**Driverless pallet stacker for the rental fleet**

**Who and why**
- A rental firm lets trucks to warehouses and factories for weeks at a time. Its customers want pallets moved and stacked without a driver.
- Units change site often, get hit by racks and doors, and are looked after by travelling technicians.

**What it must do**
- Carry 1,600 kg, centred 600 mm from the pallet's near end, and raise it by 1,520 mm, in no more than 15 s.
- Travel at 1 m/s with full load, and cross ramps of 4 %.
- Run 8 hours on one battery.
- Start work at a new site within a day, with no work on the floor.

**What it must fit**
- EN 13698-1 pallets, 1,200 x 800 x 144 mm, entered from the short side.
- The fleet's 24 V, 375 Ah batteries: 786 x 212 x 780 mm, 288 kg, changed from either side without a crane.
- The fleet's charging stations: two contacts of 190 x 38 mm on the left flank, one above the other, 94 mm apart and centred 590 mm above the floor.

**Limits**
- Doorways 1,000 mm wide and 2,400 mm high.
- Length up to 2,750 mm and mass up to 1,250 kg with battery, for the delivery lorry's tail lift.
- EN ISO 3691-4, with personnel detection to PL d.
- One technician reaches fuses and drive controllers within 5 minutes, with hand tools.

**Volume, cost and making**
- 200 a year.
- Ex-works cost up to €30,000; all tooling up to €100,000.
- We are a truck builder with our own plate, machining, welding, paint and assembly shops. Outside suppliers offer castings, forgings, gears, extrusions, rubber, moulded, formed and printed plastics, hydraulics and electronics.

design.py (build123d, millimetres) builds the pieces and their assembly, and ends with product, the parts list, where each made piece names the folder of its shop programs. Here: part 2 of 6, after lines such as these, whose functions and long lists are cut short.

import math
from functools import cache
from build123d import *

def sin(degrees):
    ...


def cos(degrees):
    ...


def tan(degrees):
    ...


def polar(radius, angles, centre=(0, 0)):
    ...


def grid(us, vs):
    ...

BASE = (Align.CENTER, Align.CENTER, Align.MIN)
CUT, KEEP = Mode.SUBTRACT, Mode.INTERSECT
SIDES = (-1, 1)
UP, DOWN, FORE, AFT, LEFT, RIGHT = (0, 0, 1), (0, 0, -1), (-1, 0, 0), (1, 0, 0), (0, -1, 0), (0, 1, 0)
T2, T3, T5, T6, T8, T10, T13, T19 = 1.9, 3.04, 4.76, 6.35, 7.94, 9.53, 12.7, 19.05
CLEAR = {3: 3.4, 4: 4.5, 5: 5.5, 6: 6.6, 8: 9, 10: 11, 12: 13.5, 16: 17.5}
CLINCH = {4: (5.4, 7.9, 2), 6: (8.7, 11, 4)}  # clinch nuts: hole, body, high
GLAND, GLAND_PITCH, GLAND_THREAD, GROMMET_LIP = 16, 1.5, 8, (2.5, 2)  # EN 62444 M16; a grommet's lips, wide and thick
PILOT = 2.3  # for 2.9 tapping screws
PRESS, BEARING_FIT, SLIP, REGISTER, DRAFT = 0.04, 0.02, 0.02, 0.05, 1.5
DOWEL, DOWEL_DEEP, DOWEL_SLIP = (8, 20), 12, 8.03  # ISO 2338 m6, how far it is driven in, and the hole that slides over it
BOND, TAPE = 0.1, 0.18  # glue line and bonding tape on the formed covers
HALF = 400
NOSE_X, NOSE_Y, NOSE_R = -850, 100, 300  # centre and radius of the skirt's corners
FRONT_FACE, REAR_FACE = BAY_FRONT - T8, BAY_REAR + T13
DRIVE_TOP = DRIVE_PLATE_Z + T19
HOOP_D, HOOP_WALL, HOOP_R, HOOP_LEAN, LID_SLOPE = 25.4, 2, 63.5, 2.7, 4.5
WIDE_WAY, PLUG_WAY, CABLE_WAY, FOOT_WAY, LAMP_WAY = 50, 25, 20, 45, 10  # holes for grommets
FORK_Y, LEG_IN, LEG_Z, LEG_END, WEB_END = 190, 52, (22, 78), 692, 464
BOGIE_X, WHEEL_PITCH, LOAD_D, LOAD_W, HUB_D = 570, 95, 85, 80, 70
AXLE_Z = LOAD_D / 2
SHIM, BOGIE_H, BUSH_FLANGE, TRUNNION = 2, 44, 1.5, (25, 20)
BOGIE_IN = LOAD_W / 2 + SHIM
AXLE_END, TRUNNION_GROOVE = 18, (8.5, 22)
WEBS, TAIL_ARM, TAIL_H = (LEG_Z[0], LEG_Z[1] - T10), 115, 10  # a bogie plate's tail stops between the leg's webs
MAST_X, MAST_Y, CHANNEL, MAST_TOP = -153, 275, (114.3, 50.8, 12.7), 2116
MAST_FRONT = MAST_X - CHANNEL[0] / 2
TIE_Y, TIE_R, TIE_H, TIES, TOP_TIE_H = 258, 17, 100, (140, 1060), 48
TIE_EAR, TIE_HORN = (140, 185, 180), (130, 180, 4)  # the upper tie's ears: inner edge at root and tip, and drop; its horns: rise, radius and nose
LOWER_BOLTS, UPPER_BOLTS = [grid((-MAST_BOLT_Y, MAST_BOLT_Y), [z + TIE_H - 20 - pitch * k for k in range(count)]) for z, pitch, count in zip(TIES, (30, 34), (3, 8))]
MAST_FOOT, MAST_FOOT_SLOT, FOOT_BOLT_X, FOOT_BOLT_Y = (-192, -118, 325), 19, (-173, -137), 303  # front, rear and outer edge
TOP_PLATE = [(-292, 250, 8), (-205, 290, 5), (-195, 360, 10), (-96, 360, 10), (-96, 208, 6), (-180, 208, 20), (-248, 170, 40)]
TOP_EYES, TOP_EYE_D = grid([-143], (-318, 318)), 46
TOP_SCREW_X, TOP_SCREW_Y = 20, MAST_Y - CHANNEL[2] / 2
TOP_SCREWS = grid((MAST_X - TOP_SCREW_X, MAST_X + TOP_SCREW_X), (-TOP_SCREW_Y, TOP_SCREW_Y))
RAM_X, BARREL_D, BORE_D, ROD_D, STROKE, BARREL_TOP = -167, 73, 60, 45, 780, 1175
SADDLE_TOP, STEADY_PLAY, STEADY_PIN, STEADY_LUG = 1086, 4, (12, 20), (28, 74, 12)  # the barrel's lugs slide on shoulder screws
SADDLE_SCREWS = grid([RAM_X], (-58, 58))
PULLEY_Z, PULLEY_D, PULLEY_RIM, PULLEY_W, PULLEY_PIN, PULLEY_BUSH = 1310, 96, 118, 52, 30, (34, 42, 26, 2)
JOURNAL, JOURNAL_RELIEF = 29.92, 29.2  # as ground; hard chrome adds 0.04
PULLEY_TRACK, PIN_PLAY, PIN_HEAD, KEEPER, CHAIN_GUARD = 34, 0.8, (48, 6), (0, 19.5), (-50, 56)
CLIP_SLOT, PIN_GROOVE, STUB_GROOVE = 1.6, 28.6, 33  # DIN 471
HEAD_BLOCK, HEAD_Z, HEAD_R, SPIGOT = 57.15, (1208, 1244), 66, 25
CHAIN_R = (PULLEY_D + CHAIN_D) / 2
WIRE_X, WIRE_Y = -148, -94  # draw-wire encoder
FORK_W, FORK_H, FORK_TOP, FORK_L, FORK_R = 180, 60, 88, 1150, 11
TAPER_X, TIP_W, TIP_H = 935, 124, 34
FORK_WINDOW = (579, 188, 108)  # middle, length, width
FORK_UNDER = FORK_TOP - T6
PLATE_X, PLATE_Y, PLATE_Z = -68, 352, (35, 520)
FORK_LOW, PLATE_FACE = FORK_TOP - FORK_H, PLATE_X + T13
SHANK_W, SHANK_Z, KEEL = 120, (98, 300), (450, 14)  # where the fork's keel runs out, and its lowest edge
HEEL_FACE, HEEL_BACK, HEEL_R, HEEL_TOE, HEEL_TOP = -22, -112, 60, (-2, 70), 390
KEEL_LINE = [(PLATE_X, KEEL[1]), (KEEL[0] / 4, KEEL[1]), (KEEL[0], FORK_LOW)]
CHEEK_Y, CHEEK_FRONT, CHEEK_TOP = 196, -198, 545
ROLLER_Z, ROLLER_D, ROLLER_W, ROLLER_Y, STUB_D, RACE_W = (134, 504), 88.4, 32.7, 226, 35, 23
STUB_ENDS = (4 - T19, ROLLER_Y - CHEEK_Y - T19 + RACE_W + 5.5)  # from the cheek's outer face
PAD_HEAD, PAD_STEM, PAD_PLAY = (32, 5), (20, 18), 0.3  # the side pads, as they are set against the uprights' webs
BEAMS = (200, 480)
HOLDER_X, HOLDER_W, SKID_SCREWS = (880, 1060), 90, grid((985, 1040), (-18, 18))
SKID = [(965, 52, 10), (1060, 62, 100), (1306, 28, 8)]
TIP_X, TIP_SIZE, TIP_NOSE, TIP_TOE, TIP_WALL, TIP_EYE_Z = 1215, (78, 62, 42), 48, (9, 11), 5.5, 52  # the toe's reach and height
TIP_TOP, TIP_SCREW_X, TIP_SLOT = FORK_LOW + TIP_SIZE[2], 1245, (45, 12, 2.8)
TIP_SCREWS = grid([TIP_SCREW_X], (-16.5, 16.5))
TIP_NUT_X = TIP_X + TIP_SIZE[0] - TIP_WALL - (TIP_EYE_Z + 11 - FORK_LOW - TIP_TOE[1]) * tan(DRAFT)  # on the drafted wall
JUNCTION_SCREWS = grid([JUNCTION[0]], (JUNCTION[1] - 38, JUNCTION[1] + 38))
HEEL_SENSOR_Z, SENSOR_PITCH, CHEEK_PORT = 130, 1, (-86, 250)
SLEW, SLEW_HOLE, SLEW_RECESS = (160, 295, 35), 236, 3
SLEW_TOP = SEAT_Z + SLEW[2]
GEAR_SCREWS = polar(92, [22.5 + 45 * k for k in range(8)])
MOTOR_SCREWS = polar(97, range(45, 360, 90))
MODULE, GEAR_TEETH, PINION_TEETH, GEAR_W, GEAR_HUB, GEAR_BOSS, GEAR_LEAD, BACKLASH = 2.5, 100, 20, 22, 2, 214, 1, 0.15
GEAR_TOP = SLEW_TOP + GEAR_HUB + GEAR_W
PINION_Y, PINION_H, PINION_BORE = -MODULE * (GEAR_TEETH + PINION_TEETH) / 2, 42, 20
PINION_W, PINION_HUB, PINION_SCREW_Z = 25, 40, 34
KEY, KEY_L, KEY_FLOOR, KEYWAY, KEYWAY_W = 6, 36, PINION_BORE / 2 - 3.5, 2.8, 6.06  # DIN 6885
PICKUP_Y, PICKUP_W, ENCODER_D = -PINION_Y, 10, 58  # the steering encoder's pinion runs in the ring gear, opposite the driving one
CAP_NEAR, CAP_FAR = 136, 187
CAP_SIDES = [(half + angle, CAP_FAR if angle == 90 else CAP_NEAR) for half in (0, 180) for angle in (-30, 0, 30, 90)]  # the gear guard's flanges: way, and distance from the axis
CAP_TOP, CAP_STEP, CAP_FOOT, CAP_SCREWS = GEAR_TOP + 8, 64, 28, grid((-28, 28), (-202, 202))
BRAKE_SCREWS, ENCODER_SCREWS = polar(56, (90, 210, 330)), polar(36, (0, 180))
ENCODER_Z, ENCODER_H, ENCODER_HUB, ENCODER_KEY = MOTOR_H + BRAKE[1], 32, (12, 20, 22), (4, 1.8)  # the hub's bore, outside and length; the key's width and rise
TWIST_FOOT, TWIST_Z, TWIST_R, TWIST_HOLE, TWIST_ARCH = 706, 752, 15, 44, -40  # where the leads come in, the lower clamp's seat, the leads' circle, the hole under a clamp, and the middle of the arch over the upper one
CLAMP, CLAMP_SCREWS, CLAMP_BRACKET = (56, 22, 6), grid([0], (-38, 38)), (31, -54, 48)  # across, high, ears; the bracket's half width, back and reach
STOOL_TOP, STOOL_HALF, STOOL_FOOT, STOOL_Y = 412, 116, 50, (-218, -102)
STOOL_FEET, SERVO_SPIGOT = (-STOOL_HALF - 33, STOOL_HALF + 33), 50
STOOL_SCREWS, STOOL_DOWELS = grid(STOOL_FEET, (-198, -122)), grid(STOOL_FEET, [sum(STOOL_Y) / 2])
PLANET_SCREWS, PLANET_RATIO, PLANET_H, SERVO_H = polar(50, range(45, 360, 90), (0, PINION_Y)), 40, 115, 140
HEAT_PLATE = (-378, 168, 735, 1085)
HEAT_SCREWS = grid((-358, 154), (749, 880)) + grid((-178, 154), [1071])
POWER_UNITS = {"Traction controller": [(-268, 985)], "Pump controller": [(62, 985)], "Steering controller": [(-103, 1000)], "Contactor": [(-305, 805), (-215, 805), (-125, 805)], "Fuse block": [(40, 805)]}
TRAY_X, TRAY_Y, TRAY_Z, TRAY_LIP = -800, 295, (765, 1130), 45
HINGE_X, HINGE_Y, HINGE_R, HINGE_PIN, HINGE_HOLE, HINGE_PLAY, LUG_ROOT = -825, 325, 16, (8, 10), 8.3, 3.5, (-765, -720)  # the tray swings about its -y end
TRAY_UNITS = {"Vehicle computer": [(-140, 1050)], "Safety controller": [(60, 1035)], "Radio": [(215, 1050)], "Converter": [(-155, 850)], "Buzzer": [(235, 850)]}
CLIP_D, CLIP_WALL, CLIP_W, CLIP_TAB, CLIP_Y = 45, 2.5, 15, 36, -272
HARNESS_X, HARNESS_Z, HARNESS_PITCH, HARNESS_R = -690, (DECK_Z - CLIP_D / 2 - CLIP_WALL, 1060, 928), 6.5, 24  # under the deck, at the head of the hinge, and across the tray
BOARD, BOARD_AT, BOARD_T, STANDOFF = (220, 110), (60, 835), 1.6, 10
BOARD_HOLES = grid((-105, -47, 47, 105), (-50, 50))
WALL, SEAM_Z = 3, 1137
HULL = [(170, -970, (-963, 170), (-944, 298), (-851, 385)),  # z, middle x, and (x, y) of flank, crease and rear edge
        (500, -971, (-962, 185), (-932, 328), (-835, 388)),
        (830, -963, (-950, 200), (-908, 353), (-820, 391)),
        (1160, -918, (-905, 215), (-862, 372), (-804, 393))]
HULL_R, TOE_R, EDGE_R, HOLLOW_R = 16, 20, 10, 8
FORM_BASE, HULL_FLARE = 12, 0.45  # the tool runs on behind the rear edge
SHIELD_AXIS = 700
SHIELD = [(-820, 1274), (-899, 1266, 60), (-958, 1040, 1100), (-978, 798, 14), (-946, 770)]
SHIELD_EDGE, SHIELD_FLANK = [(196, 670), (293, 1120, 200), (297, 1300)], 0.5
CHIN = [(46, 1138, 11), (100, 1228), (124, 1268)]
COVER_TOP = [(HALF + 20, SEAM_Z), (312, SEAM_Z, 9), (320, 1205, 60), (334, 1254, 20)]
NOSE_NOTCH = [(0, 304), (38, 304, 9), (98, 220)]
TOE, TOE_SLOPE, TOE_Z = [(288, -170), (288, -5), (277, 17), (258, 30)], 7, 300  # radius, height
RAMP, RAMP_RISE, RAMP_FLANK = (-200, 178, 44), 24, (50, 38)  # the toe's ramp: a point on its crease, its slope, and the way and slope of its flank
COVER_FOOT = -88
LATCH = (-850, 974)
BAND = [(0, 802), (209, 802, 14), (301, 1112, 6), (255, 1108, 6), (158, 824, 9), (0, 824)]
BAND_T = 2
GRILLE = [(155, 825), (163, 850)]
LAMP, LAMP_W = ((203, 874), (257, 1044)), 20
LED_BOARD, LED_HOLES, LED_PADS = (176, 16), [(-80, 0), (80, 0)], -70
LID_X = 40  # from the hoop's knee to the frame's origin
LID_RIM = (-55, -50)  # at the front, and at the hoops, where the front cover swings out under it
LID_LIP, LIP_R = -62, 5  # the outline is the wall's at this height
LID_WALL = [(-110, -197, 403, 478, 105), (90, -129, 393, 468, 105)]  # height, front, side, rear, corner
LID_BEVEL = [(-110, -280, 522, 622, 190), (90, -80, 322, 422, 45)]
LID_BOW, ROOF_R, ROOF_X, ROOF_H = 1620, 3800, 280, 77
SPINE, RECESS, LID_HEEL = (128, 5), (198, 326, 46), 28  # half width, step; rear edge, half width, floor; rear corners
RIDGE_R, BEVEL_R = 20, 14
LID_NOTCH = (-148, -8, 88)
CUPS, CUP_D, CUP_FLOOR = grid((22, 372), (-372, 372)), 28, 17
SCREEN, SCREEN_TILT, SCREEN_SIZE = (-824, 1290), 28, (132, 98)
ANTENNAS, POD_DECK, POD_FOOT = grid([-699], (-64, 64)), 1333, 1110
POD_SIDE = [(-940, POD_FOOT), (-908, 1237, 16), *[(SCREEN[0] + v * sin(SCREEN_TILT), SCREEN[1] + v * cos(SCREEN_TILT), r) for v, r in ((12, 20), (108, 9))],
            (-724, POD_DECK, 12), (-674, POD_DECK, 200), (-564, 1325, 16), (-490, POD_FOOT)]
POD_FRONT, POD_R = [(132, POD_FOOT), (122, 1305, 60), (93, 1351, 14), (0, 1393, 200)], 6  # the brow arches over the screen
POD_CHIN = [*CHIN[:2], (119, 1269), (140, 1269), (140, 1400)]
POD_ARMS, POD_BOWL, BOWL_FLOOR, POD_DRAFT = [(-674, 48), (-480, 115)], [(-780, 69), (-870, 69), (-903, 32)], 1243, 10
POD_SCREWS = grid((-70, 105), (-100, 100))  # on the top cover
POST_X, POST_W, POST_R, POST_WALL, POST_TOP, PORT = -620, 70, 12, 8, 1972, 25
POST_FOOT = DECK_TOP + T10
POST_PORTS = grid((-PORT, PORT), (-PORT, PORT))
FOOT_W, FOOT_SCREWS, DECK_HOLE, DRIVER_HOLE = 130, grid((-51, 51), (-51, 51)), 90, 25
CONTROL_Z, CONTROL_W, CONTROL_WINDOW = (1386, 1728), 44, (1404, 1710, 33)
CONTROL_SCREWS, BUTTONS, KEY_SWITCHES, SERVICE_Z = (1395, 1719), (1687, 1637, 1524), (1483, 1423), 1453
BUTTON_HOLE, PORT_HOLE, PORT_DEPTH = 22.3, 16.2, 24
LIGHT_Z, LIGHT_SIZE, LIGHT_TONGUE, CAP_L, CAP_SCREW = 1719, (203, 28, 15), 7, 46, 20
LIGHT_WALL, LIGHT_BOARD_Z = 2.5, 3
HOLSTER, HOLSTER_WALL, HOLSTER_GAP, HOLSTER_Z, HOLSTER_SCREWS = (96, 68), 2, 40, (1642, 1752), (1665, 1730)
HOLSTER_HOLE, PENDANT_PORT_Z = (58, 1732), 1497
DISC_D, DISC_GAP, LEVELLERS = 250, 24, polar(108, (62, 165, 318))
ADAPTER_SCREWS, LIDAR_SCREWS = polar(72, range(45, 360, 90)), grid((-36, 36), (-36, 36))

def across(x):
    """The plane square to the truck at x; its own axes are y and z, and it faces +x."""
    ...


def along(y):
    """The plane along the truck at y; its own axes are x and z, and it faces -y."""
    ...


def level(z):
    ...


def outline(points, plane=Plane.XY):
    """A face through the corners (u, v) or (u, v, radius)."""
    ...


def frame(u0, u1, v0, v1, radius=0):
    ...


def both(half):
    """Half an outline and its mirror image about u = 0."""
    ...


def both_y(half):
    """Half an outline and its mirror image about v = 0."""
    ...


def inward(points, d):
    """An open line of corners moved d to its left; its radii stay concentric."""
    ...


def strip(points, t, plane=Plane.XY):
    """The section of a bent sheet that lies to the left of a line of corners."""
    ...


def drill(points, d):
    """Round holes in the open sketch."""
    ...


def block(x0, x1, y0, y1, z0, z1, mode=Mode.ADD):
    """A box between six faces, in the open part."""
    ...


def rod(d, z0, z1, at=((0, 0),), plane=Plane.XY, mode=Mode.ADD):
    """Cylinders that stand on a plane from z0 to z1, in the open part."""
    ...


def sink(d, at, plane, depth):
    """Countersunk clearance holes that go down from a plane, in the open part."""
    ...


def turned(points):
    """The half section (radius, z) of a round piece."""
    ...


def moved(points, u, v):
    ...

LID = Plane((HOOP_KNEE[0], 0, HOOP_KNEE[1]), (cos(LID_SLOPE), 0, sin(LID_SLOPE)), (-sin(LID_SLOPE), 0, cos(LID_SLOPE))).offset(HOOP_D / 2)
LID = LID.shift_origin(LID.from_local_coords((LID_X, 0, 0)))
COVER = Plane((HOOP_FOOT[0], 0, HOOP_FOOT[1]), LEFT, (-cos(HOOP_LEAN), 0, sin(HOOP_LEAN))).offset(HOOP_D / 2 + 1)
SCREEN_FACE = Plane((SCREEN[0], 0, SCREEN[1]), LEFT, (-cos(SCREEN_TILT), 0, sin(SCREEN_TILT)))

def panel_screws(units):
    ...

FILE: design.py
def make_bogie_plate():
    tail, half = (sum(WEBS) + T10) / 2 - AXLE_Z, BOGIE_H / 2
    halves = [[(-TAIL_ARM, tail + s * TAIL_H / 2), (10 - TAIL_ARM, tail + s * TAIL_H / 2, 6), (-WHEEL_PITCH / 2 - 6, s * half, half), (WHEEL_PITCH / 2 + half, s * half, half - 1)] for s in SIDES]
    with BuildPart() as plate:
        with BuildSketch():
            add(outline([*halves[0], *halves[1][::-1]]))
            drill(grid((-WHEEL_PITCH / 2, WHEEL_PITCH / 2), [0]), AXLE_END)
            drill([(0, 0)], TRUNNION[1] + 3)
        extrude(amount=T8)
    return plate.part


def make_trunnion():
    """Slides into the leg bar, where a set screw stands in its groove; an M8 screw pulls it out. z = 0 is the bar's inner face."""
    seat, journal, reach = TRUNNION[0] / 2 - SLIP, TRUNNION[1] / 2 - 0.025, LEG_IN - BOGIE_IN - 0.5
    near, far, floor = (T19 - TRUNNION_GROOVE[0]) / 2, (T19 + TRUNNION_GROOVE[0]) / 2, TRUNNION_GROOVE[1] / 2
    with BuildPart() as pin:
        revolve(turned([(0, -reach), (journal - 0.8, -reach), (journal, 0.8 - reach), (journal, 0), (seat - 0.8, 0), (seat, 0.8), (seat, near), (floor, near), (floor, far), (seat, far), (seat, T19), (0, T19)]), Axis.Z)
        rod(8, T19 - 15, T19, mode=CUT)
    return pin.part


# ---- Mast


def make_upright():
    """A channel with its back on y = 0 and its flanges towards +y."""
    deep, wide, wall = CHANNEL
    with BuildPart() as channel:
        extrude(outline(both([(deep / 2, 0), (deep / 2, wide), (deep / 2 - wall, wide), (deep / 2 - wall, wall)])), MAST_TOP - LEG_Z[1])
        rod(8, -22, 0, grid((-TOP_SCREW_X, TOP_SCREW_X), [wall / 2]), level(MAST_TOP - LEG_Z[1]), CUT)
    return channel.part


def tie_section():
    return strip(both_y([(MAST_FRONT, TIE_Y), (REAR_FACE, TIE_Y, TIE_R + T10)]), T10)


def make_mast_tie():
    with BuildPart() as tie:
        extrude(tie_section(), TIE_H)
        rod(CLEAR[12], 0, T10, moved(LOWER_BOLTS, 0, -TIES[0]), across(REAR_FACE), CUT)
    return tie.part


def make_upper_tie():
    """Holds the mast back, and hangs 45 kN a side on the rear bulkhead. Its ears take that in eight bolts each, and its horns run out along the uprights, so that no weld ends in a corner."""
    (root, tip, drop), (rise, radius, nose), side = TIE_EAR, TIE_HORN, TIE_Y - T10
    with BuildPart() as hollow:
        extrude(outline(both_y([(MAST_FRONT, side), (REAR_FACE + T10, side, TIE_R)]), level(-drop)), drop + TIE_H + rise)
        rod(2 * radius, -TIE_Y, TIE_Y, [(MAST_FRONT - nose - radius, TIE_H + rise)], along(0), CUT)
    inside = [face for face in hollow.faces() if abs(face.normal_at().Z) < 0.01 and face.normal_at().X < 0.9]
    with BuildPart() as tie:
        add(Solid.thicken(Shell(inside), T10))
        extrude(outline(both([(tip, -drop), (root, 0, 30)]), across(REAR_FACE)), T10, mode=CUT)
        rod(CLEAR[12], 0, T10, moved(UPPER_BOLTS, 0, -TIES[1]), across(REAR_FACE), CUT)
    return tie.part


def make_mast_foot():
    """Welded to an upright's back; its slots let the ties come home first."""
    front, rear, out = MAST_FOOT
    with BuildPart() as foot:
        with BuildSketch():
            add(outline([(front, MAST_Y), (rear, MAST_Y), (rear, out, 8), (front, out, 8)]))
            with Locations(*grid(FOOT_BOLT_X, [FOOT_BOLT_Y])):
                SlotOverall(MAST_FOOT_SLOT, CLEAR[12], mode=CUT)
        extrude(amount=T13)
    return foot.part


def make_switch_tab():
    """Laps an upright's front flange, and carries the mast switch."""
    with BuildPart() as tab:
        with BuildSketch():
            add(outline(frame(-16, 44, -16, 16, 8)))
            drill([(0, 0)], 12)
        extrude(amount=T6)
    return tab.part


def make_top_tie():
    with BuildPart() as tie:
        extrude(tie_section(), TOP_TIE_H)
    return tie.part


def make_saddle():
    """Only steadies the cylinder sideways: barrel and chain lug stand free between its arms."""
    back, out, gap = REAR_FACE + T10, STEADY_LUG[1] + 2, BARREL_D / 2 + 4
    with BuildPart() as plate:
        with BuildSketch():
            add(outline(both_y([(back, out + 20), (RAM_X, out), (RAM_X + 18, out, 8), (RAM_X + 18, gap, 8), (back + 18, gap, 20)])))
            drill(SADDLE_SCREWS, 10)
        extrude(amount=T19)
    return plate.part


def make_top_plate():
    with BuildPart() as plate:
        with BuildSketch():
            add(outline(both_y(TOP_PLATE)))
            drill(TOP_EYES, TOP_EYE_D)
        extrude(amount=T10)
        sink(8, TOP_SCREWS, level(T10), T10)
    return plate.part


def make_head_block():
    with BuildPart() as head:
        Box(HEAD_BLOCK, HEAD_BLOCK, HEAD_Z[1] - HEAD_Z[0], align=BASE)
        rod(SPIGOT, 0, HEAD_Z[1] - HEAD_Z[0], mode=CUT)
        rod(8, 0, HEAD_BLOCK / 2, [(0, 16)], across(0), CUT)  # set screw
    return head.part


def make_head_cheek():
    foot = HEAD_Z[0] + 6 - PULLEY_Z
    with BuildPart() as cheek:
        with BuildSketch():
            Circle(HEAD_R)
            add(outline([(-HEAD_BLOCK / 2 - 4, foot, 10), (HEAD_BLOCK / 2 + 4, foot, 10), *polar(HEAD_R, [-25]), (0, HEAD_R), (3 - HEAD_R, HEAD_R, 6), (3 - HEAD_R, -20)]))
            for angle in (10, 100, 190):
                SlotArc(CenterArc((0, 0), 47, angle, 55), 9, mode=CUT)
            drill([(0, 0)], PULLEY_PIN)
            drill([CHAIN_GUARD], CLEAR[6])
            drill([KEEPER], 4)  # a screw keeps the pin from turning
        extrude(amount=T8)
    return cheek.part


def make_chain_guard():
    """A bar between the cheeks that keeps the chain on the pulley; it is unscrewed to change the chain."""
    with BuildPart() as bar:
        Cylinder(T13 / 2, HEAD_BLOCK)
        for way in (UP, DOWN):
            rod(6, HEAD_BLOCK / 2 - 14, HEAD_BLOCK / 2, plane=Plane((0, 0, 0), z_dir=way), mode=CUT)
    return bar.part


def make_pulley():
    bore, end = PULLEY_BUSH[0] / 2, PULLEY_W / 2
    with BuildPart() as pulley:
        revolve(turned(both_y([(bore, end), (PULLEY_RIM / 2 - 1, end), (PULLEY_RIM / 2, end - 1), (PULLEY_RIM / 2, PULLEY_TRACK / 2), (PULLEY_D / 2, PULLEY_TRACK / 2)])), Axis.Z)
    return pulley.part


def make_pulley_pin():
    """Hardened, ground and hard-chromed for the dry bushes. z = 0 lies under the head, where a relief frees the wheel; the circlip's groove is DIN 471."""
    r, relief, grip, (head, high) = JOURNAL / 2, JOURNAL_RELIEF / 2, HEAD_BLOCK + 2 * T8 + PIN_PLAY, PIN_HEAD
    with BuildPart() as pin:
        revolve(turned([(0, high), (head / 2 - 0.5, high), (head / 2, high - 0.5), (head / 2, 0), (relief, 0), (relief, -CLIP_SLOT), (r, -CLIP_SLOT), (r, -grip), (PIN_GROOVE / 2, -grip),
                        (PIN_GROOVE / 2, -grip - CLIP_SLOT), (r, -grip - CLIP_SLOT), (r, -grip - 4), (r - 1, -grip - 5), (0, -grip - 5)]), Axis.Z)
        rod(CLEAR[4], 0, high, [KEEPER], mode=CUT)
    return pin.part


# ---- Carriage and forks


def make_carriage_plate():
    """Notched for each fork, and slotted for the heel plates beside it."""
    inner, outer = FORK_W / 2 - 0.2, FORK_W / 2 + T19 + 0.2
    with BuildPart() as plate:
        with BuildSketch():
            add(outline(both([(PLATE_Y, PLATE_Z[0], 12), (PLATE_Y, PLATE_Z[1], 42)])))
            for side in SIDES:
                add(outline(moved(both([(outer, 0), (outer, BEAMS[0]), (inner, BEAMS[0]), (inner, FORK_TOP)]), side * FORK_Y, 0)), mode=CUT)
            drill([(0, HEEL_SENSOR_Z)], 12)
            drill(JUNCTION_SCREWS, 5)
        extrude(amount=T13)
    return plate.part


def make_cheek():
    with BuildPart() as cheek:
        with BuildSketch():
            add(outline([(PLATE_X, FORK_TOP), (PLATE_X, PLATE_Z[1]), (PLATE_X - 40, CHEEK_TOP), (CHEEK_FRONT, CHEEK_TOP, 30), (CHEEK_FRONT, FORK_TOP, 30)]))
            drill(grid([MAST_X], ROLLER_Z), STUB_D + 0.4)
            drill([CHEEK_PORT], CABLE_WAY)
        extrude(amount=T19)
    return cheek.part


def make_lower_beam():
    with BuildPart() as beam:
        with BuildSketch():
            add(outline(frame(RAM_X + BARREL_D / 2 + 2, PLATE_X, -CHEEK_Y, CHEEK_Y)))
            add(outline(frame(WIRE_X - 8, PLATE_X - 8, WIRE_Y - 10, WIRE_Y + 10, 6)))  # takes the height encoder's wire
            drill([(RAM_X + CHAIN_R, 0)], CLEAR[16])
        extrude(amount=T19)
    return beam.part


def make_upper_beam():
    with BuildPart() as beam:
        extrude(outline(frame(PLATE_X - 28, PLATE_X, -CHEEK_Y, CHEEK_Y)), T19)
    return beam.part


def make_roller_stub():
    """z = 0 is the cheek's outer face; the circlip's groove is DIN 471. A side pad slides in its end, and an M12 screw sets it."""
    r, (foot, tip), (bore, deep) = (STUB_D + BEARING_FIT) / 2, STUB_ENDS, PAD_STEM
    collar = ROLLER_Y - CHEEK_Y - T19
    end = collar + RACE_W
    with BuildPart() as stub:
        revolve(turned([(0, foot), (r - 1, foot), (r, foot + 1), (r, 0), (24, 0), (24, collar), (r, collar), (r, end), (STUB_GROOVE / 2, end), (STUB_GROOVE / 2, end + CLIP_SLOT), (r, end + CLIP_SLOT),
                        (r, tip - 1), (r - 1, tip), (bore / 2, tip), (bore / 2, tip - deep), (0, tip - deep - bore / 2 / tan(59))]), Axis.Z)
        rod(12, foot, tip, mode=CUT)
    return stub.part


def make_side_pad():
    """Slides greased on an upright's web and takes the carriage's side thrust; z = 0 lies under its head."""
    (head, high), r, long = PAD_HEAD, PAD_STEM[0] / 2 - REGISTER, PAD_STEM[1]
    with BuildPart() as pad:
        revolve(turned([(0, high), (head / 2 - 1.5, high), (head / 2, high - 1.5), (head / 2, 0), (r, 0), (r, 1 - long), (r - 1, -long), (0, -long)]), Axis.Z)
    return pad.part


def make_fork():
    """A folded channel, whole from its heel to the seam of its tip; its flanges deepen to a keel at the heel."""
    with BuildPart() as fork:
        extrude(strip(both([(FORK_W / 2, KEEL[1]), (FORK_W / 2, FORK_TOP, FORK_R + T6)]), T6, across(PLATE_X)), TAPER_X - PLATE_X)
        extrude(outline([*KEEL_LINE[1:], (TAPER_X, FORK_LOW), (TAPER_X, KEEL[1])], along(0)), FORK_W, both=True, mode=CUT)
        with BuildSketch():
            with Locations((FORK_WINDOW[0], 0)):
                RectangleRounded(*FORK_WINDOW[1:], 7)
        extrude(amount=FORK_TOP, mode=CUT)
    return fork.part


def make_fork_tip():
    """The tapered end, folded by itself. It is butt-welded to the fork right through deck and flanges, and the seam is ground flush."""
    taper = math.degrees(math.atan2((FORK_W - TIP_W) / 2, FORK_L - TAPER_X))
    root, end = FORK_W / 2 - T6 / cos(taper), TIP_W / 2 - T6 / cos(taper)
    with BuildPart() as hollow:
        extrude(outline(both_y([(TAPER_X, root), (FORK_L, end)])), FORK_UNDER)
        fillet(hollow.faces().sort_by(Axis.Z)[-1].edges().filter_by(Axis.Y, reverse=True), FORK_R)
        extrude(outline([(TAPER_X, FORK_LOW), (FORK_L, FORK_TOP - TIP_H), (FORK_L, FORK_TOP), (TAPER_X, FORK_TOP)], along(0)), FORK_W, both=True, mode=KEEP)
    inside = [face for face in hollow.faces() if face.normal_at().Z > -0.1 and abs(face.normal_at().X) < 0.9]
    with BuildPart() as tip:
        add(Solid.thicken(Shell(inside), T6))
    return tip.part


def make_doubler():
    """Welded inside each flange of a fork, and deepest at the heel."""
    with BuildPart() as bar:
        extrude(outline([*KEEL_LINE, (TAPER_X - 15, FORK_LOW), (TAPER_X - 15, FORK_LOW + 15), (TAPER_X - 120, FORK_LOW + 42), (PLATE_X, FORK_LOW + 42)]), T10)
    return bar.part


def make_heel_plate():
    """Laps a flank of the fork, passes through the carriage plate, and is welded all round to both. It takes the fork's moment round the heel; the seam beside its radius is dressed flush with it.
    The toe stays behind the pallet's stop, so that only the forks enter the 600 mm between an EN 13698-1 pallet's outer blocks, and the back lets the lower mast roller slide on."""
    (toe, high), slot = HEEL_TOE, BEAMS[0]
    front = [(toe, KEEL[1], 12), (toe, high), (HEEL_FACE, high + (toe - HEEL_FACE) * tan(45), HEEL_R), (HEEL_FACE, slot, 100), (PLATE_FACE + 10, HEEL_TOP), (PLATE_FACE, HEEL_TOP), (PLATE_FACE, slot)]
    back = [(PLATE_X - 20, slot), (HEEL_BACK, ROLLER_Z[0] - 26, 40), (HEEL_BACK, high, 40), (PLATE_X - 16, KEEL[1], 10)]
    with BuildPart() as plate:
        extrude(outline([*front, *back]), T19)
    return plate.part


def make_shank():
    """The pallet stops on it. It is welded to the carriage plate alone, clear of the fork's deck and the heel's radius."""
    with BuildPart() as shank:
        extrude(strip(both_y([(PLATE_FACE, -SHANK_W / 2), (0, -SHANK_W / 2, FORK_R + T6)]), T6), SHANK_Z[1] - SHANK_Z[0])
    return shank.part


def make_tip_holder():
    """A trough under the deck: it splices the seam of the fork's tip, leads the sensor's cable and carries the skid."""
    start, end = HOLDER_X
    with BuildPart() as holder:
        extrude(strip(both([(-HOLDER_W / 2, FORK_UNDER), (-HOLDER_W / 2, FORK_LOW, FORK_R + T6)]), T6, across(start)), end - start)
        rod(6, FORK_LOW, FORK_LOW + T6, SKID_SCREWS, mode=CUT)
    return holder.part


def make_tip_skid():
    """The tapered plate that holds a tip housing out in front of the fork."""
    with BuildPart() as skid:
        extrude(outline(both_y(SKID), level(FORK_LOW - T6)), T6)
        sink(6, [(x, -y) for x, y in SKID_SCREWS], Plane((0, 0, FORK_LOW - T6), AFT, DOWN), T6)
        rod(5, 0, FORK_LOW, TIP_SCREWS, mode=CUT)
    return skid.part


def tip_form(inset):
    """The outside of a tip housing, or at an inset its core; both have draft, and the nose flares to a toe."""
    (long, wide, _), (reach, toe), top = TIP_SIZE, TIP_TOE, TIP_TOP - (T6 if inset else 0)
    nose = TIP_X + long - inset
    plan = inward([(TIP_X, 0), (TIP_X, wide / 2, 7), (TIP_X + long / 2 + 5, wide / 2, 30), (TIP_X + long + 2 * reach, TIP_NOSE / 2)], -inset)
    with BuildPart() as form:
        extrude(outline(both_y(plan[1:]), level(FORK_LOW)), top - FORK_LOW, taper=DRAFT)
        extrude(outline([(TIP_X, FORK_LOW), (nose + reach, FORK_LOW), (nose, FORK_LOW + toe, 3), (nose - (top - FORK_LOW - toe) * tan(DRAFT), top), (TIP_X, top)], along(0)), wide, both=True, mode=KEEP)
        fillet(creases(form.part).filter_by_position(Axis.Z, FORK_LOW + 1, top + 1), 1 if inset else 2.5)
        if not inset:
            with BuildSketch(level(TIP_TOP - TIP_SLOT[2])):
                with Locations((TIP_SCREW_X, 0)):
                    SlotOverall(*TIP_SLOT[:2], rotation=90)
            extrude(amount=TIP_SLOT[2], taper=-2 * DRAFT, mode=CUT)
    return form.part


def tip_moulding():
    """Open below, with a boss under each screw. The notch in its back lets the cable in; the slit in each side runs out at the foot"""
    with BuildPart() as shell:
        add(tip_form(0))
        add(tip_form(TIP_WALL), mode=CUT)
        with Locations(*[(*at, FORK_LOW) for at in TIP_SCREWS]):
            Cone(5.2, 5.8, TIP_SIZE[2] - T6 + 1, align=BASE)
            Cone(CLEAR[5] / 2 + 0.5, CLEAR[5] / 2, TIP_SIZE[2], align=BASE, mode=CUT)
        extrude(outline(both([(4.5, FORK_LOW), (4, FORK_LOW + 8, 3)]), across(TIP_X)), 2 * TIP_WALL, mode=CUT)
        for side in SIDES:
            extrude(outline(moved(both([(4.5, FORK_LOW), (3.5, FORK_LOW + 28, 3)]), TIP_SCREW_X + 4, 0), along(side * (TIP_SIZE[1] / 2 - 4))), 6, both=True, mode=CUT)
    return shell.part


def make_tip_housing():
    """A polyurethane cap that carries the tip sensor."""
    with BuildPart() as housing:
        add(tip_moulding())
        rod(12, TIP_NUT_X - 5, TIP_X + TIP_SIZE[0], [(0, TIP_EYE_Z)], Plane.YZ, CUT)
        rod(8, -TIP_SIZE[1], TIP_SIZE[1], [(TIP_X + 58, FORK_LOW + 12)], Plane.XZ, CUT)
    return housing.part


# ---- Steering


def gear_face(teeth):
    """Involute teeth, 20 degrees, with a gap on +x."""
    pitch = MODULE * teeth / 2
    base, root, tip = pitch * cos(20), pitch - 1.25 * MODULE, pitch + MODULE

    def half_gap(r):
        roll = math.acos(min(base / r, 1))
        return math.degrees((math.pi * MODULE / 2 + BACKLASH) / (2 * pitch) + math.tan(roll) - roll - tan(20) + math.radians(20))

    radii = (max(base, root), pitch, tip)
    with BuildSketch() as face:
        Circle(tip)
        with BuildSketch(mode=Mode.PRIVATE) as gap:
            with BuildLine():
                flanks = [[polar(r, [s * half_gap(r)])[0] for r in radii] for s in SIDES]
                for flank in flanks:
                    ThreePointArc(*flank)
                Polyline(flanks[0][2], (tip + 2, 0), flanks[1][2])
                Polyline(flanks[0][0], *(polar(root, (-half_gap(root), half_gap(root))) if base > root else []), flanks[1][0])
            make_face()
        with PolarLocations(0, teeth):
            add(gap.sketch, mode=CUT)
    return face.sketch


def make_ring_gear():
    with BuildPart() as gear:
        extrude(level(GEAR_HUB) * gear_face(GEAR_TEETH), GEAR_W, dir=UP)
        rod(GEAR_BOSS, 0, GEAR_HUB)
        rod(SLEW[0], 0, GEAR_HUB + GEAR_W, mode=CUT)
        chamfer(gear.faces().sort_by(Axis.Z)[0].inner_wires()[0].edges(), GEAR_LEAD)
        rod(CLEAR[10], 0, GEAR_HUB + GEAR_W, GEAR_SCREWS, mode=CUT)
        rod(10, 0, GEAR_HUB + GEAR_W, MOTOR_SCREWS, mode=CUT)
    return gear.part


def make_pinion():
    with BuildPart() as pinion:
        extrude(gear_face(PINION_TEETH), PINION_W, dir=UP)
        rod(PINION_HUB, PINION_W, PINION_H)
        rod(6, 0, PINION_HUB, [(0, PINION_SCREW_Z)], along(0), CUT)
        rod(PINION_BORE, 0, PINION_H, mode=CUT)
        block(0, PINION_BORE / 2 + KEYWAY, -KEYWAY_W / 2, KEYWAY_W / 2, 0, PINION_H, CUT)  # DIN 6885 keyway, D10
    return pinion.part


def make_gear_guard():
    """A folded cap over the steering gears, which carries the steering encoder. It stands on the slewing ring's outer race, and its feet are screwed to the drive plate."""
    lines, bend = [(angle, far - 2 * T2) for angle, far in CAP_SIDES], 2 * T2
    corners = [Vector(p * sin(b) - q * sin(a), q * cos(a) - p * cos(b)) / sin(b - a) for (a, p), (b, q) in zip(lines, [*lines[1:], lines[0]])]
    with BuildPart() as guard:
        extrude(outline([(corner.X, corner.Y) for corner in corners], level(CAP_TOP - T2)), T2)
        for k, (angle, far) in enumerate(lines):
            side = Plane((*polar(far, [angle])[0], 0), (cos(angle), sin(angle), 0), (sin(angle), -cos(angle), 0))
            start, end = [side.to_local_coords(corner).Z for corner in (corners[k], corners[k - 1])]
            has_foot = far > CAP_NEAR
            foot = [(bend, DRIVE_TOP + T2, T2), (CAP_FOOT, DRIVE_TOP + T2)] if has_foot else [(bend, DRIVE_TOP + 2)]
            with BuildPart(mode=Mode.PRIVATE) as flange:
                extrude(strip([(-0.5, CAP_TOP), (bend, CAP_TOP, bend), *foot], -T2, side.offset(start + 1)), end - start - 2)
                if not has_foot:
                    extrude(outline(frame(0, 2 * bend, DRIVE_TOP, SLEW_TOP - 1), side), CAP_STEP, both=True, mode=CUT)
            add(flange.part)
        rod(GEAR_BOSS + 10, GEAR_TOP, CAP_TOP, mode=CUT)
        rod(ENCODER_D, GEAR_TOP, CAP_TOP, grid([0], (PINION_Y, PICKUP_Y)), mode=CUT)
        rod(CLINCH[4][0], GEAR_TOP, CAP_TOP, moved(ENCODER_SCREWS, 0, PICKUP_Y), mode=CUT)
        rod(CLEAR[6], DRIVE_TOP, DRIVE_TOP + T2, CAP_SCREWS, mode=CUT)
    return guard.part


def make_steering_stool():
    """A hat section that holds the steering unit over the ring gear; its register and dowel holes are cut in one set-up after folding."""
    out, foot = STOOL_HALF + STOOL_FOOT, DRIVE_TOP + T6
    with BuildPart() as stool:
        extrude(strip(both([(out, foot), (STOOL_HALF, foot, FORK_R), (STOOL_HALF, STOOL_TOP, FORK_R + T6)]), T6, along(STOOL_Y[1])), STOOL_Y[1] - STOOL_Y[0])
        rod(CLEAR[10], 0, STOOL_TOP, STOOL_SCREWS, mode=CUT)
        rod(DOWEL_SLIP, 0, STOOL_TOP, STOOL_DOWELS, mode=CUT)
        rod(SERVO_SPIGOT, 0, STOOL_TOP, [(0, PINION_Y)], mode=CUT)
        rod(6, 0, STOOL_TOP, PLANET_SCREWS, mode=CUT)
    return stool.part

def make_clamp_bracket():
    """Stands under two of the brake's screws, and holds the lower clamp of the steered leads over the encoder."""
    (half, back, reach), foot, screws = CLAMP_BRACKET, GEAR_TOP + ENCODER_Z, BRAKE_SCREWS[1:]
    (x, y), bend = screws[1], 2 * T3
    with BuildPart() as bracket:
        extrude(strip([(reach, TWIST_Z), (back, TWIST_Z, bend), (back, foot, bend), (y, foot)], T3, across(-half)), 2 * half)
        extrude(outline(frame(-x - 10, x + 10, back + bend + 3, y + 10, 6), level(foot)), T3)
        rod(ENCODER_D + 4, foot, foot + T3, mode=CUT)
        rod(CLEAR[6], foot, foot + T3, screws, mode=CUT)
        rod(TWIST_HOLE, TWIST_Z - T3, TWIST_Z, mode=CUT)
        rod(CLINCH[4][0], TWIST_Z - T3, TWIST_Z, CLAMP_SCREWS, mode=CUT)
    return bracket.part


# ---- Carriers of the electrics


def make_heat_plate():
    with BuildPart() as plate:
        with BuildSketch():
            add(outline(frame(*HEAT_PLATE, 6)))
            drill(HEAT_SCREWS, CLEAR[6])
            drill(panel_screws(POWER_UNITS), 5)
        extrude(amount=T10)
    return plate.part


def make_tray():
    """A door whose face looks forward. With the two screws at its +y end out, it swings forward with all its leads on, and lays fuses, contactors and controllers open."""
    (low, high), lip, bend = TRAY_Z, TRAY_X - TRAY_LIP, 2 * T3
    plan = [(TRAY_X + T3, TRAY_Y), (TRAY_X - 8, TRAY_Y), (TRAY_X - 8, HINGE_Y + 18, 10), (lip, HINGE_Y + 18, 10)]
    with BuildPart() as tray:
        extrude(strip([(lip, low), (TRAY_X + T3, low, bend), (TRAY_X + T3, high, bend), (lip, high)], T3, along(0)), HALF, both=True)
        extrude(outline(both_y(plan), level(low)), high - low, mode=KEEP)
        rod(HINGE_HOLE, low, high, [(HINGE_X, -HINGE_Y)], mode=CUT)
        for z, wide in ((low, CLEAR[6]), (high - T3, HINGE_HOLE)):
            with BuildSketch(level(z)), Locations((HINGE_X, HINGE_Y)):
                SlotCenterToCenter(6, wide, rotation=90)
            extrude(amount=T3, mode=CUT)
        rod(CLINCH[4][0], 0, T3, panel_screws(TRAY_UNITS), across(TRAY_X), CUT)
        rod(CLINCH[6][0], 0, T3, [(CLIP_Y, HARNESS_Z[2] + CLIP_TAB)], across(TRAY_X), CUT)
        rod(4.2, 0, T3, moved(BOARD_HOLES, *BOARD_AT), across(TRAY_X), CUT)
    return tray.part


def make_output_board():
    with BuildPart() as board:
        with BuildSketch():
            Rectangle(*BOARD)
            drill(BOARD_HOLES, 3.2)
        extrude(amount=BOARD_T)
    return board.part


def make_led_board():
    with BuildPart() as board:
        with BuildSketch():
            Rectangle(*LED_BOARD)
            drill(LED_HOLES, 3.2)
        extrude(amount=BOARD_T)
    return board.part


# ---- Covers: vacuum-formed ABS. Each form is given at an inset: 0 is the outside, WALL the tool


def creases(part, hollow=False):
    """The sharp outside edges of a solid, or its sharp inside ones."""
    found, faces = [], {}
    for face in part.faces():
        for edge in face.edges():
            faces.setdefault(edge, []).append(face)
    for edge, pair_of_faces in faces.items():
        normals = [face.normal_at(edge @ 0.5) for face in pair_of_faces]
        if len(normals) == 2 and normals[0].get_angle(normals[1]) > 2:
            if part.is_inside(edge @ 0.5 + (normals[0] - normals[1]).normalized()) == hollow:
                found.append(edge)
    return ShapeList(found)


def hull(inset):
    sections = []
    for z, middle, flank, crease, edge in HULL:
        half = [flank, crease, [b + HULL_FLARE * (b - a) for a, b in zip(crease, edge)]]
        line = inward([*[(x, -y) for x, y in half[::-1]], (middle, 0), *half], -inset)
        with BuildSketch(level(z)) as section:
            with BuildLine():
                Spline(*line[1:6])
                Polyline(*line[5:], *line[:2])
            make_face()
            fillet([section.sketch_local.vertices().sort_by_distance((*corner, 0))[0] for corner in (line[1], line[5])], HULL_R - inset)
        sections.append(section.sketch)
    with BuildPart() as body:
        loft(sections)
    return body.part


@cache
def shield_face(inset):
    """All that lies behind the shield's crowned face."""
    side, axis = inward(SHIELD, inset), Axis((SHIELD_AXIS, 0, 0), UP)
    with BuildPart() as body:
        revolve(outline([*side, (-700, 700), (-700, side[0][1] + 8)], Plane.XZ).rotate(axis, -16), axis, 32)
    return body.part


def shield(inset):
    edge = inward(SHIELD_EDGE, inset * math.hypot(1, SHIELD_FLANK))
    with BuildPart() as body:
        loft([outline(both(moved(edge, k * SHIELD_FLANK, 0)), across(SHIELD[2][0] + k)) for k in (-40, 180)], ruled=True)
        add(shield_face(inset), mode=KEEP)
        fillet(creases(body.part).filter_by_position(Axis.X, -1000, SHIELD[2][0] + 170), EDGE_R - inset)
    return body.part


def toe(inset):
    """A rounded shelf with a three-faced ramp on it."""
    tilt = Plane((NOSE_X, 0, TOE_Z), (cos(TOE_SLOPE), 0, sin(TOE_SLOPE)), (-sin(TOE_SLOPE), 0, cos(TOE_SLOPE)))
    (x, y, z), (way, fall), shelf = RAMP, RAMP_FLANK, TOE[-1][1] - inset
    flanks = [Plane((x, side * y, z), z_dir=(-sin(fall) * cos(way), side * sin(fall) * sin(way), cos(fall))) for side in SIDES]
    with BuildPart() as ramp:
        block(-TOE[0][0], -80, -HALF, HALF, shelf, 2 * TOE_Z)
        for facet in (Plane(RAMP, z_dir=(-sin(RAMP_RISE), 0, cos(RAMP_RISE))), *flanks):
            split(bisect_by=facet.offset(-inset), keep=Keep.BOTTOM)
        fillet([edge for edge in ramp.edges() if edge.center().Z > shelf + 1 and edge.center().X < -90], 2 * TOE_R - inset)
    with BuildPart() as body:
        loft([outline(both_y([(-r, NOSE_Y + r - 12, r - 4), (90, NOSE_Y + r + 2)]), level(h)) for r, h in inward([*TOE, (0, TOE[-1][1])], inset)[:-1]], ruled=True)
        rings = creases(body.part).filter_by(Plane.XY).filter_by_position(Axis.Z, TOE[0][1] + 9, TOE[-1][1] + 1)
        fillet(rings.filter_by_position(Axis.X, -400, 80), TOE_R - inset)
        add(ramp.part)
        fillet(creases(body.part, hollow=True).filter_by_position(Axis.X, -400, -90), TOE_R + inset)
    return tilt.from_local_coords(body.part)


@cache
def front_form(inset):
    with BuildPart() as body:
        add([hull(inset), shield(inset), toe(inset)])
        split(bisect_by=COVER.offset(-FORM_BASE))
        fillet(creases(body.part, hollow=True).filter_by_position(Axis.Z, HULL[0][0] + 1, HULL[-1][0] - 1), HOLLOW_R + inset)
    return COVER.to_local_coords(body.part)


def on_cover(x, points):
    """Corners (y, z) that lie at x, in the front cover's own frame."""
    return [(p[0], COVER.to_local_coords(Vector(x, 0, p[1])).Y, *p[2:]) for p in points]


def cover_trim():
    """The front cover's outline as seen along its pull."""
    notch = inward([(0, CHIN[0][1]), *CHIN], -2)
    chin = [*on_cover(SHIELD[1][0], [(*notch[3], 10), (*notch[2][:2], 30)]), *on_cover(POD_SIDE[0][0], notch[1::-1])]
    return both([*on_cover(NOSE_X - TOE[0][0], [*NOSE_NOTCH, (NOSE_NOTCH[-1][0], 200), (HALF + 20, 200)]), *on_cover(SHIELD[1][0], COVER_TOP), *chin])


def cover_window(side):
    ends = [tuple(COVER.to_local_coords(end.origin))[:2] for end in lamp_ends(side)]
    with BuildSketch() as window:
        SlotCenterPoint(tuple(sum(v) / 2 for v in zip(*ends)), ends[1], LAMP_W)
    return window.sketch


def lamp_window(side, grow=0, plane=Plane.XY):
    (y0, z0), (y1, z1) = LAMP
    with BuildSketch(plane) as window:
        SlotCenterPoint((side * (y0 + y1) / 2, (z0 + z1) / 2), (side * y1, z1), LAMP_W + 2 * grow)
    return window.sketch


def on_face(solid, start, way, up=UP):
    """The plane that touches a solid where a ray first meets it."""
    point, normal = min(solid.find_intersection_points(Axis(start, way)), key=lambda hit: (hit[0] - Vector(start)).length)
    return Plane(point, Vector(up).cross(normal), normal)


@cache
def lamp_ends(side):
    return [on_face(shield_face(0), (-1200, side * y, z), AFT) for y, z in LAMP]


@cache
def latch_plane(side):
    return on_face(hull(0), (LATCH[0], side * 2 * HALF, LATCH[1]), (0, -side, 0), COVER.y_dir)


def latch_hole(side):
    return Plane(COVER.location.inverse() * latch_plane(side).location)


def make_front_cover():
    """It lies on its rear edges, as it is formed."""
    with BuildPart() as cover:
        add(front_form(0))
        add(front_form(WALL), mode=CUT)
        extrude(outline(frame(-500, 500, COVER_FOOT, 1100)), 400, mode=KEEP)
        extrude(outline(cover_trim()), 400, mode=KEEP)
        for side in SIDES:
            extrude(cover_window(side), 400, mode=CUT)
            rod(8, -2 * WALL, WALL, plane=latch_hole(side), mode=CUT)
    return cover.part


def make_trim_band():
    with BuildPart() as band:
        extrude(outline(both(BAND), across(-1000)), 120)
        add(shield_face(-BOND - BAND_T), mode=KEEP)
        add(shield_face(-BOND), mode=CUT)
        for side in SIDES:
            extrude(lamp_window(side, plane=across(-1000)), 120, mode=CUT)
    return band.part


def make_grille():
    """The dark ribbed strip in the foot of the trim band."""
    (y0, z0), (y1, z1) = GRILLE
    with BuildPart() as ribs:
        for k in range(3):
            block(-1000, -900, -y0 + 8, y0 - 8, z0 + 4 + 7 * k, z0 + 7 + 7 * k)
        add(shield_face(-BOND - 2), mode=CUT)
    with BuildPart() as grille:
        extrude(outline(both(GRILLE), across(-1000)), 100)
        add(shield_face(-BOND - 3.2), mode=KEEP)
        add(shield_face(-TAPE), mode=CUT)
        add(ribs.part, mode=CUT)
    return grille.part


@cache
def lamp_plane(side):
    """The LED board's seat behind a front lens; x runs along the lamp and z looks out."""
    ends = lamp_ends(side)
    way = (ends[1].origin - ends[0].origin).normalized()
    out = ends[0].z_dir + ends[1].z_dir
    return Plane((ends[0].origin + ends[1].origin) / 2 + Vector(10, 0, 0), way, out - way * out.dot(way))


def front_lens(side):
    seat = lamp_plane(side)
    with BuildPart() as flange:
        extrude(lamp_window(side, 6, across(-1000)), 100)
        add(shield_face(WALL + BOND), mode=KEEP)
    with BuildPart() as lens:
        extrude(lamp_window(side, -0.5, across(-1000)), 100)
        add(shield_face(-BOND - BAND_T - 1), mode=KEEP)
        add(flange.part)
        split(bisect_by=seat)
        extrude(outline(frame(-75, 75, -6.5, 6.5, 3), seat), 7, mode=CUT)
        rod(PILOT, 0, 9, LED_HOLES, seat, CUT)
    return lens.part


def make_left_lens():
    return front_lens(-1)


def make_right_lens():
    return front_lens(1)


def make_latch_plate():
    """The six-sided rosette round a cover screw."""
    with BuildPart() as plate:
        with BuildSketch():
            RegularPolygon(23, 6, rotation=30)
            drill([(0, 0)], CLEAR[6])
        extrude(amount=3)
        chamfer(plate.faces().sort_by(Axis.Z)[-1].outer_wire().edges(), 1.5)
        rod(22, 2, 3, mode=CUT)
    return plate.part


def make_latch_pad():
    with BuildPart() as pad:
        with BuildSketch():
            Circle(14)
            Circle(4, mode=CUT)
        extrude(amount=3)
    return pad.part


def lid_plan(row, inset):
    h, front, side, rear, corner = row
    with BuildSketch(level(h)) as plan:
        with Locations((front + LID_BOW, 0)):
            Circle(LID_BOW - inset)
        add(outline(frame(-400, rear - inset, inset - side, side - inset)), mode=KEEP)
        fillet(plan.sketch_local.vertices().filter_by_position(Axis.X, -400, 0), corner - inset)
    return plan.sketch


def lid_slope(rows, inset, lean):
    with BuildPart() as body:
        loft([lid_plan(row, inset / cos(lean)) for row in rows], ruled=True)
        fillet(creases(body.part).filter_by(Plane.XY, reverse=True), LID_HEEL - inset)
    return body.part


def roof(drop):
    with BuildPart() as dome:
        with Locations((ROOF_X, 0, ROOF_H - ROOF_R)):
            Sphere(ROOF_R - drop, rotation=(0, 90, 0))
        block(-300, 700, -600, 600, -150, 150, KEEP)
    return dome.part


def lid_top(inset):
    """The crowned roof, with a spine that runs through a recess."""
    rear, half, floor = RECESS

    def on_top(edges):
        return edges.filter_by_position(Axis.X, -290, 690).filter_by_position(Axis.Y, -590, 590).filter_by_position(Axis.Z, 1, 100)

    with BuildPart() as spine:
        extrude(outline(both([(SPINE[0] + 120 - 2 * inset, 0), (SPINE[0] - 52 - 2 * inset, 100)]), across(-300)), 1000)
        add(roof(inset), mode=KEEP)
        fillet(on_top(creases(spine.part)), RIDGE_R - inset)
    with BuildPart() as recess:
        ramps = [(k + inset * tan(15), floor - inset + k * tan(30)) for k in (0, 70)]
        loft([outline(frame(-400, rear + k, -half - k, half + k, 20 + k), level(h)) for k, h in ramps], ruled=True)
        fillet(recess.faces().sort_by(Axis.Z)[0].edges(), HOLLOW_R + inset)
    with BuildPart() as top:
        add(roof(inset + SPINE[1]))
        add(recess.part, mode=CUT)
        fillet(on_top(creases(top.part)), RIDGE_R - inset)
        add(spine.part)
        fillet(on_top(creases(top.part, hollow=True)), HOLLOW_R + inset)
    return top.part


@cache
def lid_form(inset):
    with BuildPart() as body:
        add(lid_slope(LID_WALL, inset, 0))
        add(lid_slope(LID_BEVEL, inset, 45), mode=KEEP)
        fillet(creases(body.part).filter_by_position(Axis.Z, 0, 60), BEVEL_R - inset)
        add(lid_top(inset), mode=KEEP)
        fillet(creases(body.part).filter_by_position(Axis.Z, 0, 100), BEVEL_R - inset)
    return body.part


def lid_rim():
    """The top cover's rim as seen from the side: over the front cover, round the hoop and along it."""
    lean = tan(HOOP_LEAN + LID_SLOPE)
    knee = -LID_X - HOOP_D / 2 * (1 / cos(HOOP_LEAN + LID_SLOPE) - lean) - 1
    return [(-220, LID_RIM[0]), (-155, LID_RIM[0], 100), (knee + lean * LID_RIM[1] - 8, LID_RIM[1], 14), (knee - 2, 1, 42), (500, 1)]


def post_on_lid():
    return LID.to_local_coords(Vector(POST_X, 0, LID.from_local_coords((130, 0, ROOF_H - 4)).Z)).X


def lid_windows():
    """The openings for the display and the post."""
    half = POST_W / 2 + 2
    return [frame(*LID_NOTCH[:2], -LID_NOTCH[2], LID_NOTCH[2], 8), moved(frame(-half, half, -half, half, POST_R + 2), post_on_lid(), 0)]


def pod_screws():
    """Planes under the top cover from which screws go up into the display pod."""
    heights = [ROOF_H - ROOF_R + math.sqrt((ROOF_R - WALL) ** 2 - (math.hypot(x - ROOF_X, y) + 4) ** 2) for x, y in POD_SCREWS]
    return [Plane((*at, h), z_dir=DOWN) for at, h in zip(POD_SCREWS, heights)]


def lid_sheet(inset):
    """The form on the stepped base of its tool; the sheet that lies on the base leaves a narrow lip."""
    rim = inward(lid_rim(), WALL - inset)
    with BuildPart() as body:
        extrude(outline([*rim, (rim[-1][0], LID_WALL[0][0]), (rim[0][0], LID_WALL[0][0])], along(0)), HALF + 40, both=True)
        add(lid_form(inset))
        fillet(creases(body.part, hollow=True), LIP_R + inset)
    return body.part


def lid_outline():
    low, high = LID_WALL
    share = (LID_LIP - low[0]) / (high[0] - low[0])
    return lid_plan([a + share * (b - a) for a, b in zip(low, high)], 0)


def make_top_cover():
    with BuildPart() as lid:
        add(lid_sheet(0))
        extrude(lid_outline(), 200, mode=KEEP)
        add(lid_sheet(WALL), mode=CUT)
        for window in lid_windows():
            extrude(outline(window, level(5)), 100, mode=CUT)
        rod(CUP_D + 2 * BOND, 10, 100, CUPS, mode=CUT)
        for seat in pod_screws():
            rod(5, -2 * WALL, 1, plane=seat, mode=CUT)
    return lid.part


def make_screw_cup():
    """A well in the top cover's bevel for one of its screws; +y is outward."""
    rim = LID_BEVEL[0][0] + LID_BEVEL[0][2] - abs(CUPS[0][1]) + 1.5 - T6
    with BuildPart() as cup:
        revolve(turned([(CLEAR[6] / 2, 0), (CUP_D / 2, 0), (CUP_D / 2, 70), (CUP_D / 2 - 3, 70), (CUP_D / 2 - 3, CUP_FLOOR), (CLEAR[6] / 2, CUP_FLOOR)]), Axis.Z)
        split(bisect_by=Plane((0, 0, rim), z_dir=(0, 1, 1)), keep=Keep.BOTTOM)
        split(bisect_by=level(rim + 9), keep=Keep.BOTTOM)
    return cup.part


def make_lid_buffer():
    """A rubber buffer on the top cover behind the shield's upper edge."""
    with BuildPart() as tab:
        with BuildSketch():
            SlotOverall(56, 12, rotation=90)
        extrude(amount=12)
    return tab.part


@cache
def pod_form(inset):
    """In the top cover's frame; it draws upward."""

    def pocket(rim, reference, heights):
        lines = [inward(rim, inset / cos(POD_DRAFT) + (z - reference) * tan(POD_DRAFT)) for z in heights]
        return [outline(line, level(z)) for line, z in zip(lines, heights)]

    with BuildPart() as bowl:
        loft(pocket(both_y(POD_BOWL)[::-1], BOWL_FLOOR, (BOWL_FLOOR - inset, POD_DECK)), ruled=True)
        split(bisect_by=SCREEN_FACE.offset(-inset))
    with BuildPart() as body:
        extrude(outline(inward(POD_SIDE, -inset), along(0)), 140, both=True)
        extrude(outline(inward(both(POD_FRONT), inset), across(-1000)), 520, mode=KEEP)
        fillet(creases(body.part).filter_by_position(Axis.Z, POD_FOOT + 5, 1400), POD_R - inset)
        loft(pocket(both_y(POD_ARMS[::-1])[::-1], POD_DECK, (POD_FOOT + 130, POD_DECK + 9)), ruled=True, mode=CUT)
        add(bowl.part, mode=CUT)
    return LID.to_local_coords(body.part)


def screen_window():
    with BuildPart() as window:
        with Locations(LID.location.inverse() * SCREEN_FACE.location):
            Box(*SCREEN_SIZE, 4 * WALL)
    return window.part


def pod_moulding(outside):
    with BuildPart() as lid:
        add(lid_form(-2 * BOND))
        extrude(outline(lid_windows()[0]), 100, mode=CUT)
    with BuildPart() as bosses:
        for seat in pod_screws():
            with Locations(seat.origin):
                Cone(3.8, 4.2, 50, align=BASE)
                Cone(1.75, 1.55, 50, align=BASE, mode=CUT)
        add(pod_form(WALL), mode=KEEP)
    with BuildPart() as pod:
        add(outside)
        add(pod_form(WALL), mode=CUT)
        add(bosses.part)
        extrude(outline(both(POD_CHIN), Plane(LID.location.inverse() * across(-1000).location)), 500, mode=KEEP)
        add([lid.part, screen_window()], mode=CUT)
    return pod.part


def antenna_holes():
    return [Plane(LID.location.inverse() * Pos(x, y, POD_DECK)) for x, y in ANTENNAS]


def make_display_pod():
    with BuildPart() as pod:
        add(pod_moulding(pod_form(0)))
        for hole in antenna_holes():
            rod(12.5, -WALL - 1, 1, plane=hole, mode=CUT)
    return pod.part


# ---- Post


def post_section():
    """An aluminium profile with a screw port in each corner."""
    inner, boss = POST_W / 2 - POST_WALL, PORT - 6
    corner = [(inner, boss, 1), (boss, boss, 5), (boss, inner, 1)]
    hollow = [(u * p[0], v * p[1], p[2]) for u, v in ((1, 1), (-1, 1), (-1, -1), (1, -1)) for p in corner[:: u * v]]
    return frame(-POST_W / 2, POST_W / 2, -POST_W / 2, POST_W / 2, POST_R), hollow


def light_screws():
    reach = LIGHT_SIZE[0] / 2 + CAP_SCREW
    return LIGHT_Z - reach, LIGHT_Z + reach


def make_post():
    outer, hollow = post_section()
    low, high, wide = CONTROL_WINDOW
    with BuildPart() as post:
        with BuildSketch(level(POST_FOOT)):
            add(outline(outer))
            add(outline(hollow), mode=CUT)
            drill(POST_PORTS, 5)
        extrude(amount=POST_TOP - POST_FOOT)
        rod(6, POST_FOOT, POST_FOOT + 20, POST_PORTS, mode=CUT)
        rod(6, POST_TOP - 20, POST_TOP, POST_PORTS, mode=CUT)
        extrude(outline(frame(-wide / 2, wide / 2, low, high, 5), across(-POST_W / 2)), POST_WALL, mode=CUT)
        rod(4, 0, POST_WALL, grid([0], CONTROL_SCREWS), across(-POST_W / 2), CUT)
        rod(5, -POST_WALL, 0, grid([0], HOLSTER_SCREWS), across(POST_W / 2), CUT)
        rod(GLAND, -POST_WALL, 0, [(0, PENDANT_PORT_Z)], across(POST_W / 2), CUT)
        rod(4, -POST_W, POST_W, grid([0], light_screws()), along(0), CUT)
        rod(LAMP_WAY, -POST_W, POST_W, [(0, LIGHT_Z + LED_PADS)], along(0), CUT)
    return post.part


def make_post_foot():
    """Countersunk from below."""
    with BuildPart() as foot:
        with BuildSketch():
            RectangleRounded(FOOT_W, FOOT_W, 10)
            drill([(0, 0)], FOOT_WAY)
            drill(FOOT_SCREWS, CLEAR[8])
        extrude(amount=T10)
        sink(6, POST_PORTS, Plane.XY.reverse(), T10)
    return foot.part


def make_control_panel():
    low, high = CONTROL_Z
    with BuildPart() as panel:
        with BuildSketch():
            add(outline(frame(-CONTROL_W / 2, CONTROL_W / 2, low, high, 16)))
            drill(grid([0], CONTROL_SCREWS), CLEAR[4])
            drill(grid([0], BUTTONS), BUTTON_HOLE)
            with Locations(*grid([0], BUTTONS)):  # IEC 60947-5-1 keyway
                Rectangle(3.2, 13, align=BASE[1:], mode=CUT)
            drill(grid([0], (*KEY_SWITCHES, SERVICE_Z)), PORT_HOLE)
            with Locations(*grid([0], KEY_SWITCHES)):
                Rectangle(2, 9.5, align=BASE[1:], mode=CUT)
        extrude(amount=T2)
    return panel.part


def post_lens_form(inset):
    long, wide, high = LIGHT_SIZE
    with BuildPart() as form:
        extrude(outline(frame(inset - long / 2, long / 2 - inset, inset - wide / 2, wide / 2 - inset, 8 - inset)), high - inset, taper=DRAFT)
        fillet(form.faces().sort_by(Axis.Z)[-1].edges(), 6 - inset)
    return form.part


def make_post_lens():
    """A moulded shell with a tongue at each end and two bosses for its LED board."""
    long, _, high = LIGHT_SIZE
    with BuildPart() as lens:
        extrude(outline(frame(-long / 2 - LIGHT_TONGUE, long / 2 + LIGHT_TONGUE, -6, 6, 2)), WALL)
        add(post_lens_form(0))
        add(post_lens_form(LIGHT_WALL), mode=CUT)
        with Locations(*[(*at, LIGHT_BOARD_Z + BOARD_T) for at in LED_HOLES]):
            Cone(2.8, 3, high - LIGHT_WALL - LIGHT_BOARD_Z - BOARD_T, align=BASE)
        rod(PILOT, 0, high - 1.8, LED_HOLES, mode=CUT)
    return lens.part


def make_lens_cap():
    """Holds one tongue of a post lens; it tapers along +x."""
    with BuildPart() as cap:
        loft([outline(both([(w, 0), (w, h, r)]), across(x)) for x, w, h, r in ((0.3, 12, 13, 6), (CAP_L - 16, 10, 10, 5), (CAP_L, 3.5, 3, 2))], ruled=True)
        block(0, LIGHT_TONGUE + 1, -6.4, 6.4, 0, WALL, CUT)
        rod(CLEAR[4], 0, 20, [(CAP_SCREW, 0)], mode=CUT)
        rod(8.5, 6, 20, [(CAP_SCREW, 0)], mode=CUT)
    return cap.part


def holster_section():
    deep, wide = HOLSTER
    return strip(both_y([(deep, HOLSTER_GAP / 2), (deep, wide / 2, 2 * HOLSTER_WALL), (0, wide / 2, 2 * HOLSTER_WALL)]), HOLSTER_WALL, level(HOLSTER_Z[0]))


def make_holster():
    """The lipped channel in which the pendant hangs; x = 0 is the post's back."""
    with BuildPart() as sleeve:
        extrude(holster_section(), HOLSTER_Z[1] - HOLSTER_Z[0])
        rod(CLEAR[5], 0, HOLSTER_WALL, grid([0], HOLSTER_SCREWS), across(0), CUT)
        rod(CLEAR[5], -HOLSTER[1], HOLSTER[1], [HOLSTER_HOLE], along(0), CUT)
    return sleeve.part


def make_lower_disc():
    with BuildPart() as disc:
        with BuildSketch():
            Circle(DISC_D / 2)
            drill([(0, 0)], 40)
            drill(LEVELLERS, CLEAR[8])
        extrude(amount=T10)
        sink(6, POST_PORTS, level(T10), T10)
    return disc.part


def make_upper_disc():
    with BuildPart() as disc:
        with BuildSketch():
            Circle(DISC_D / 2)
            drill([(0, 0)], 40)
            drill(LEVELLERS, CLEAR[8])
            drill(ADAPTER_SCREWS, CLEAR[6])
        extrude(amount=T10)
    return disc.part
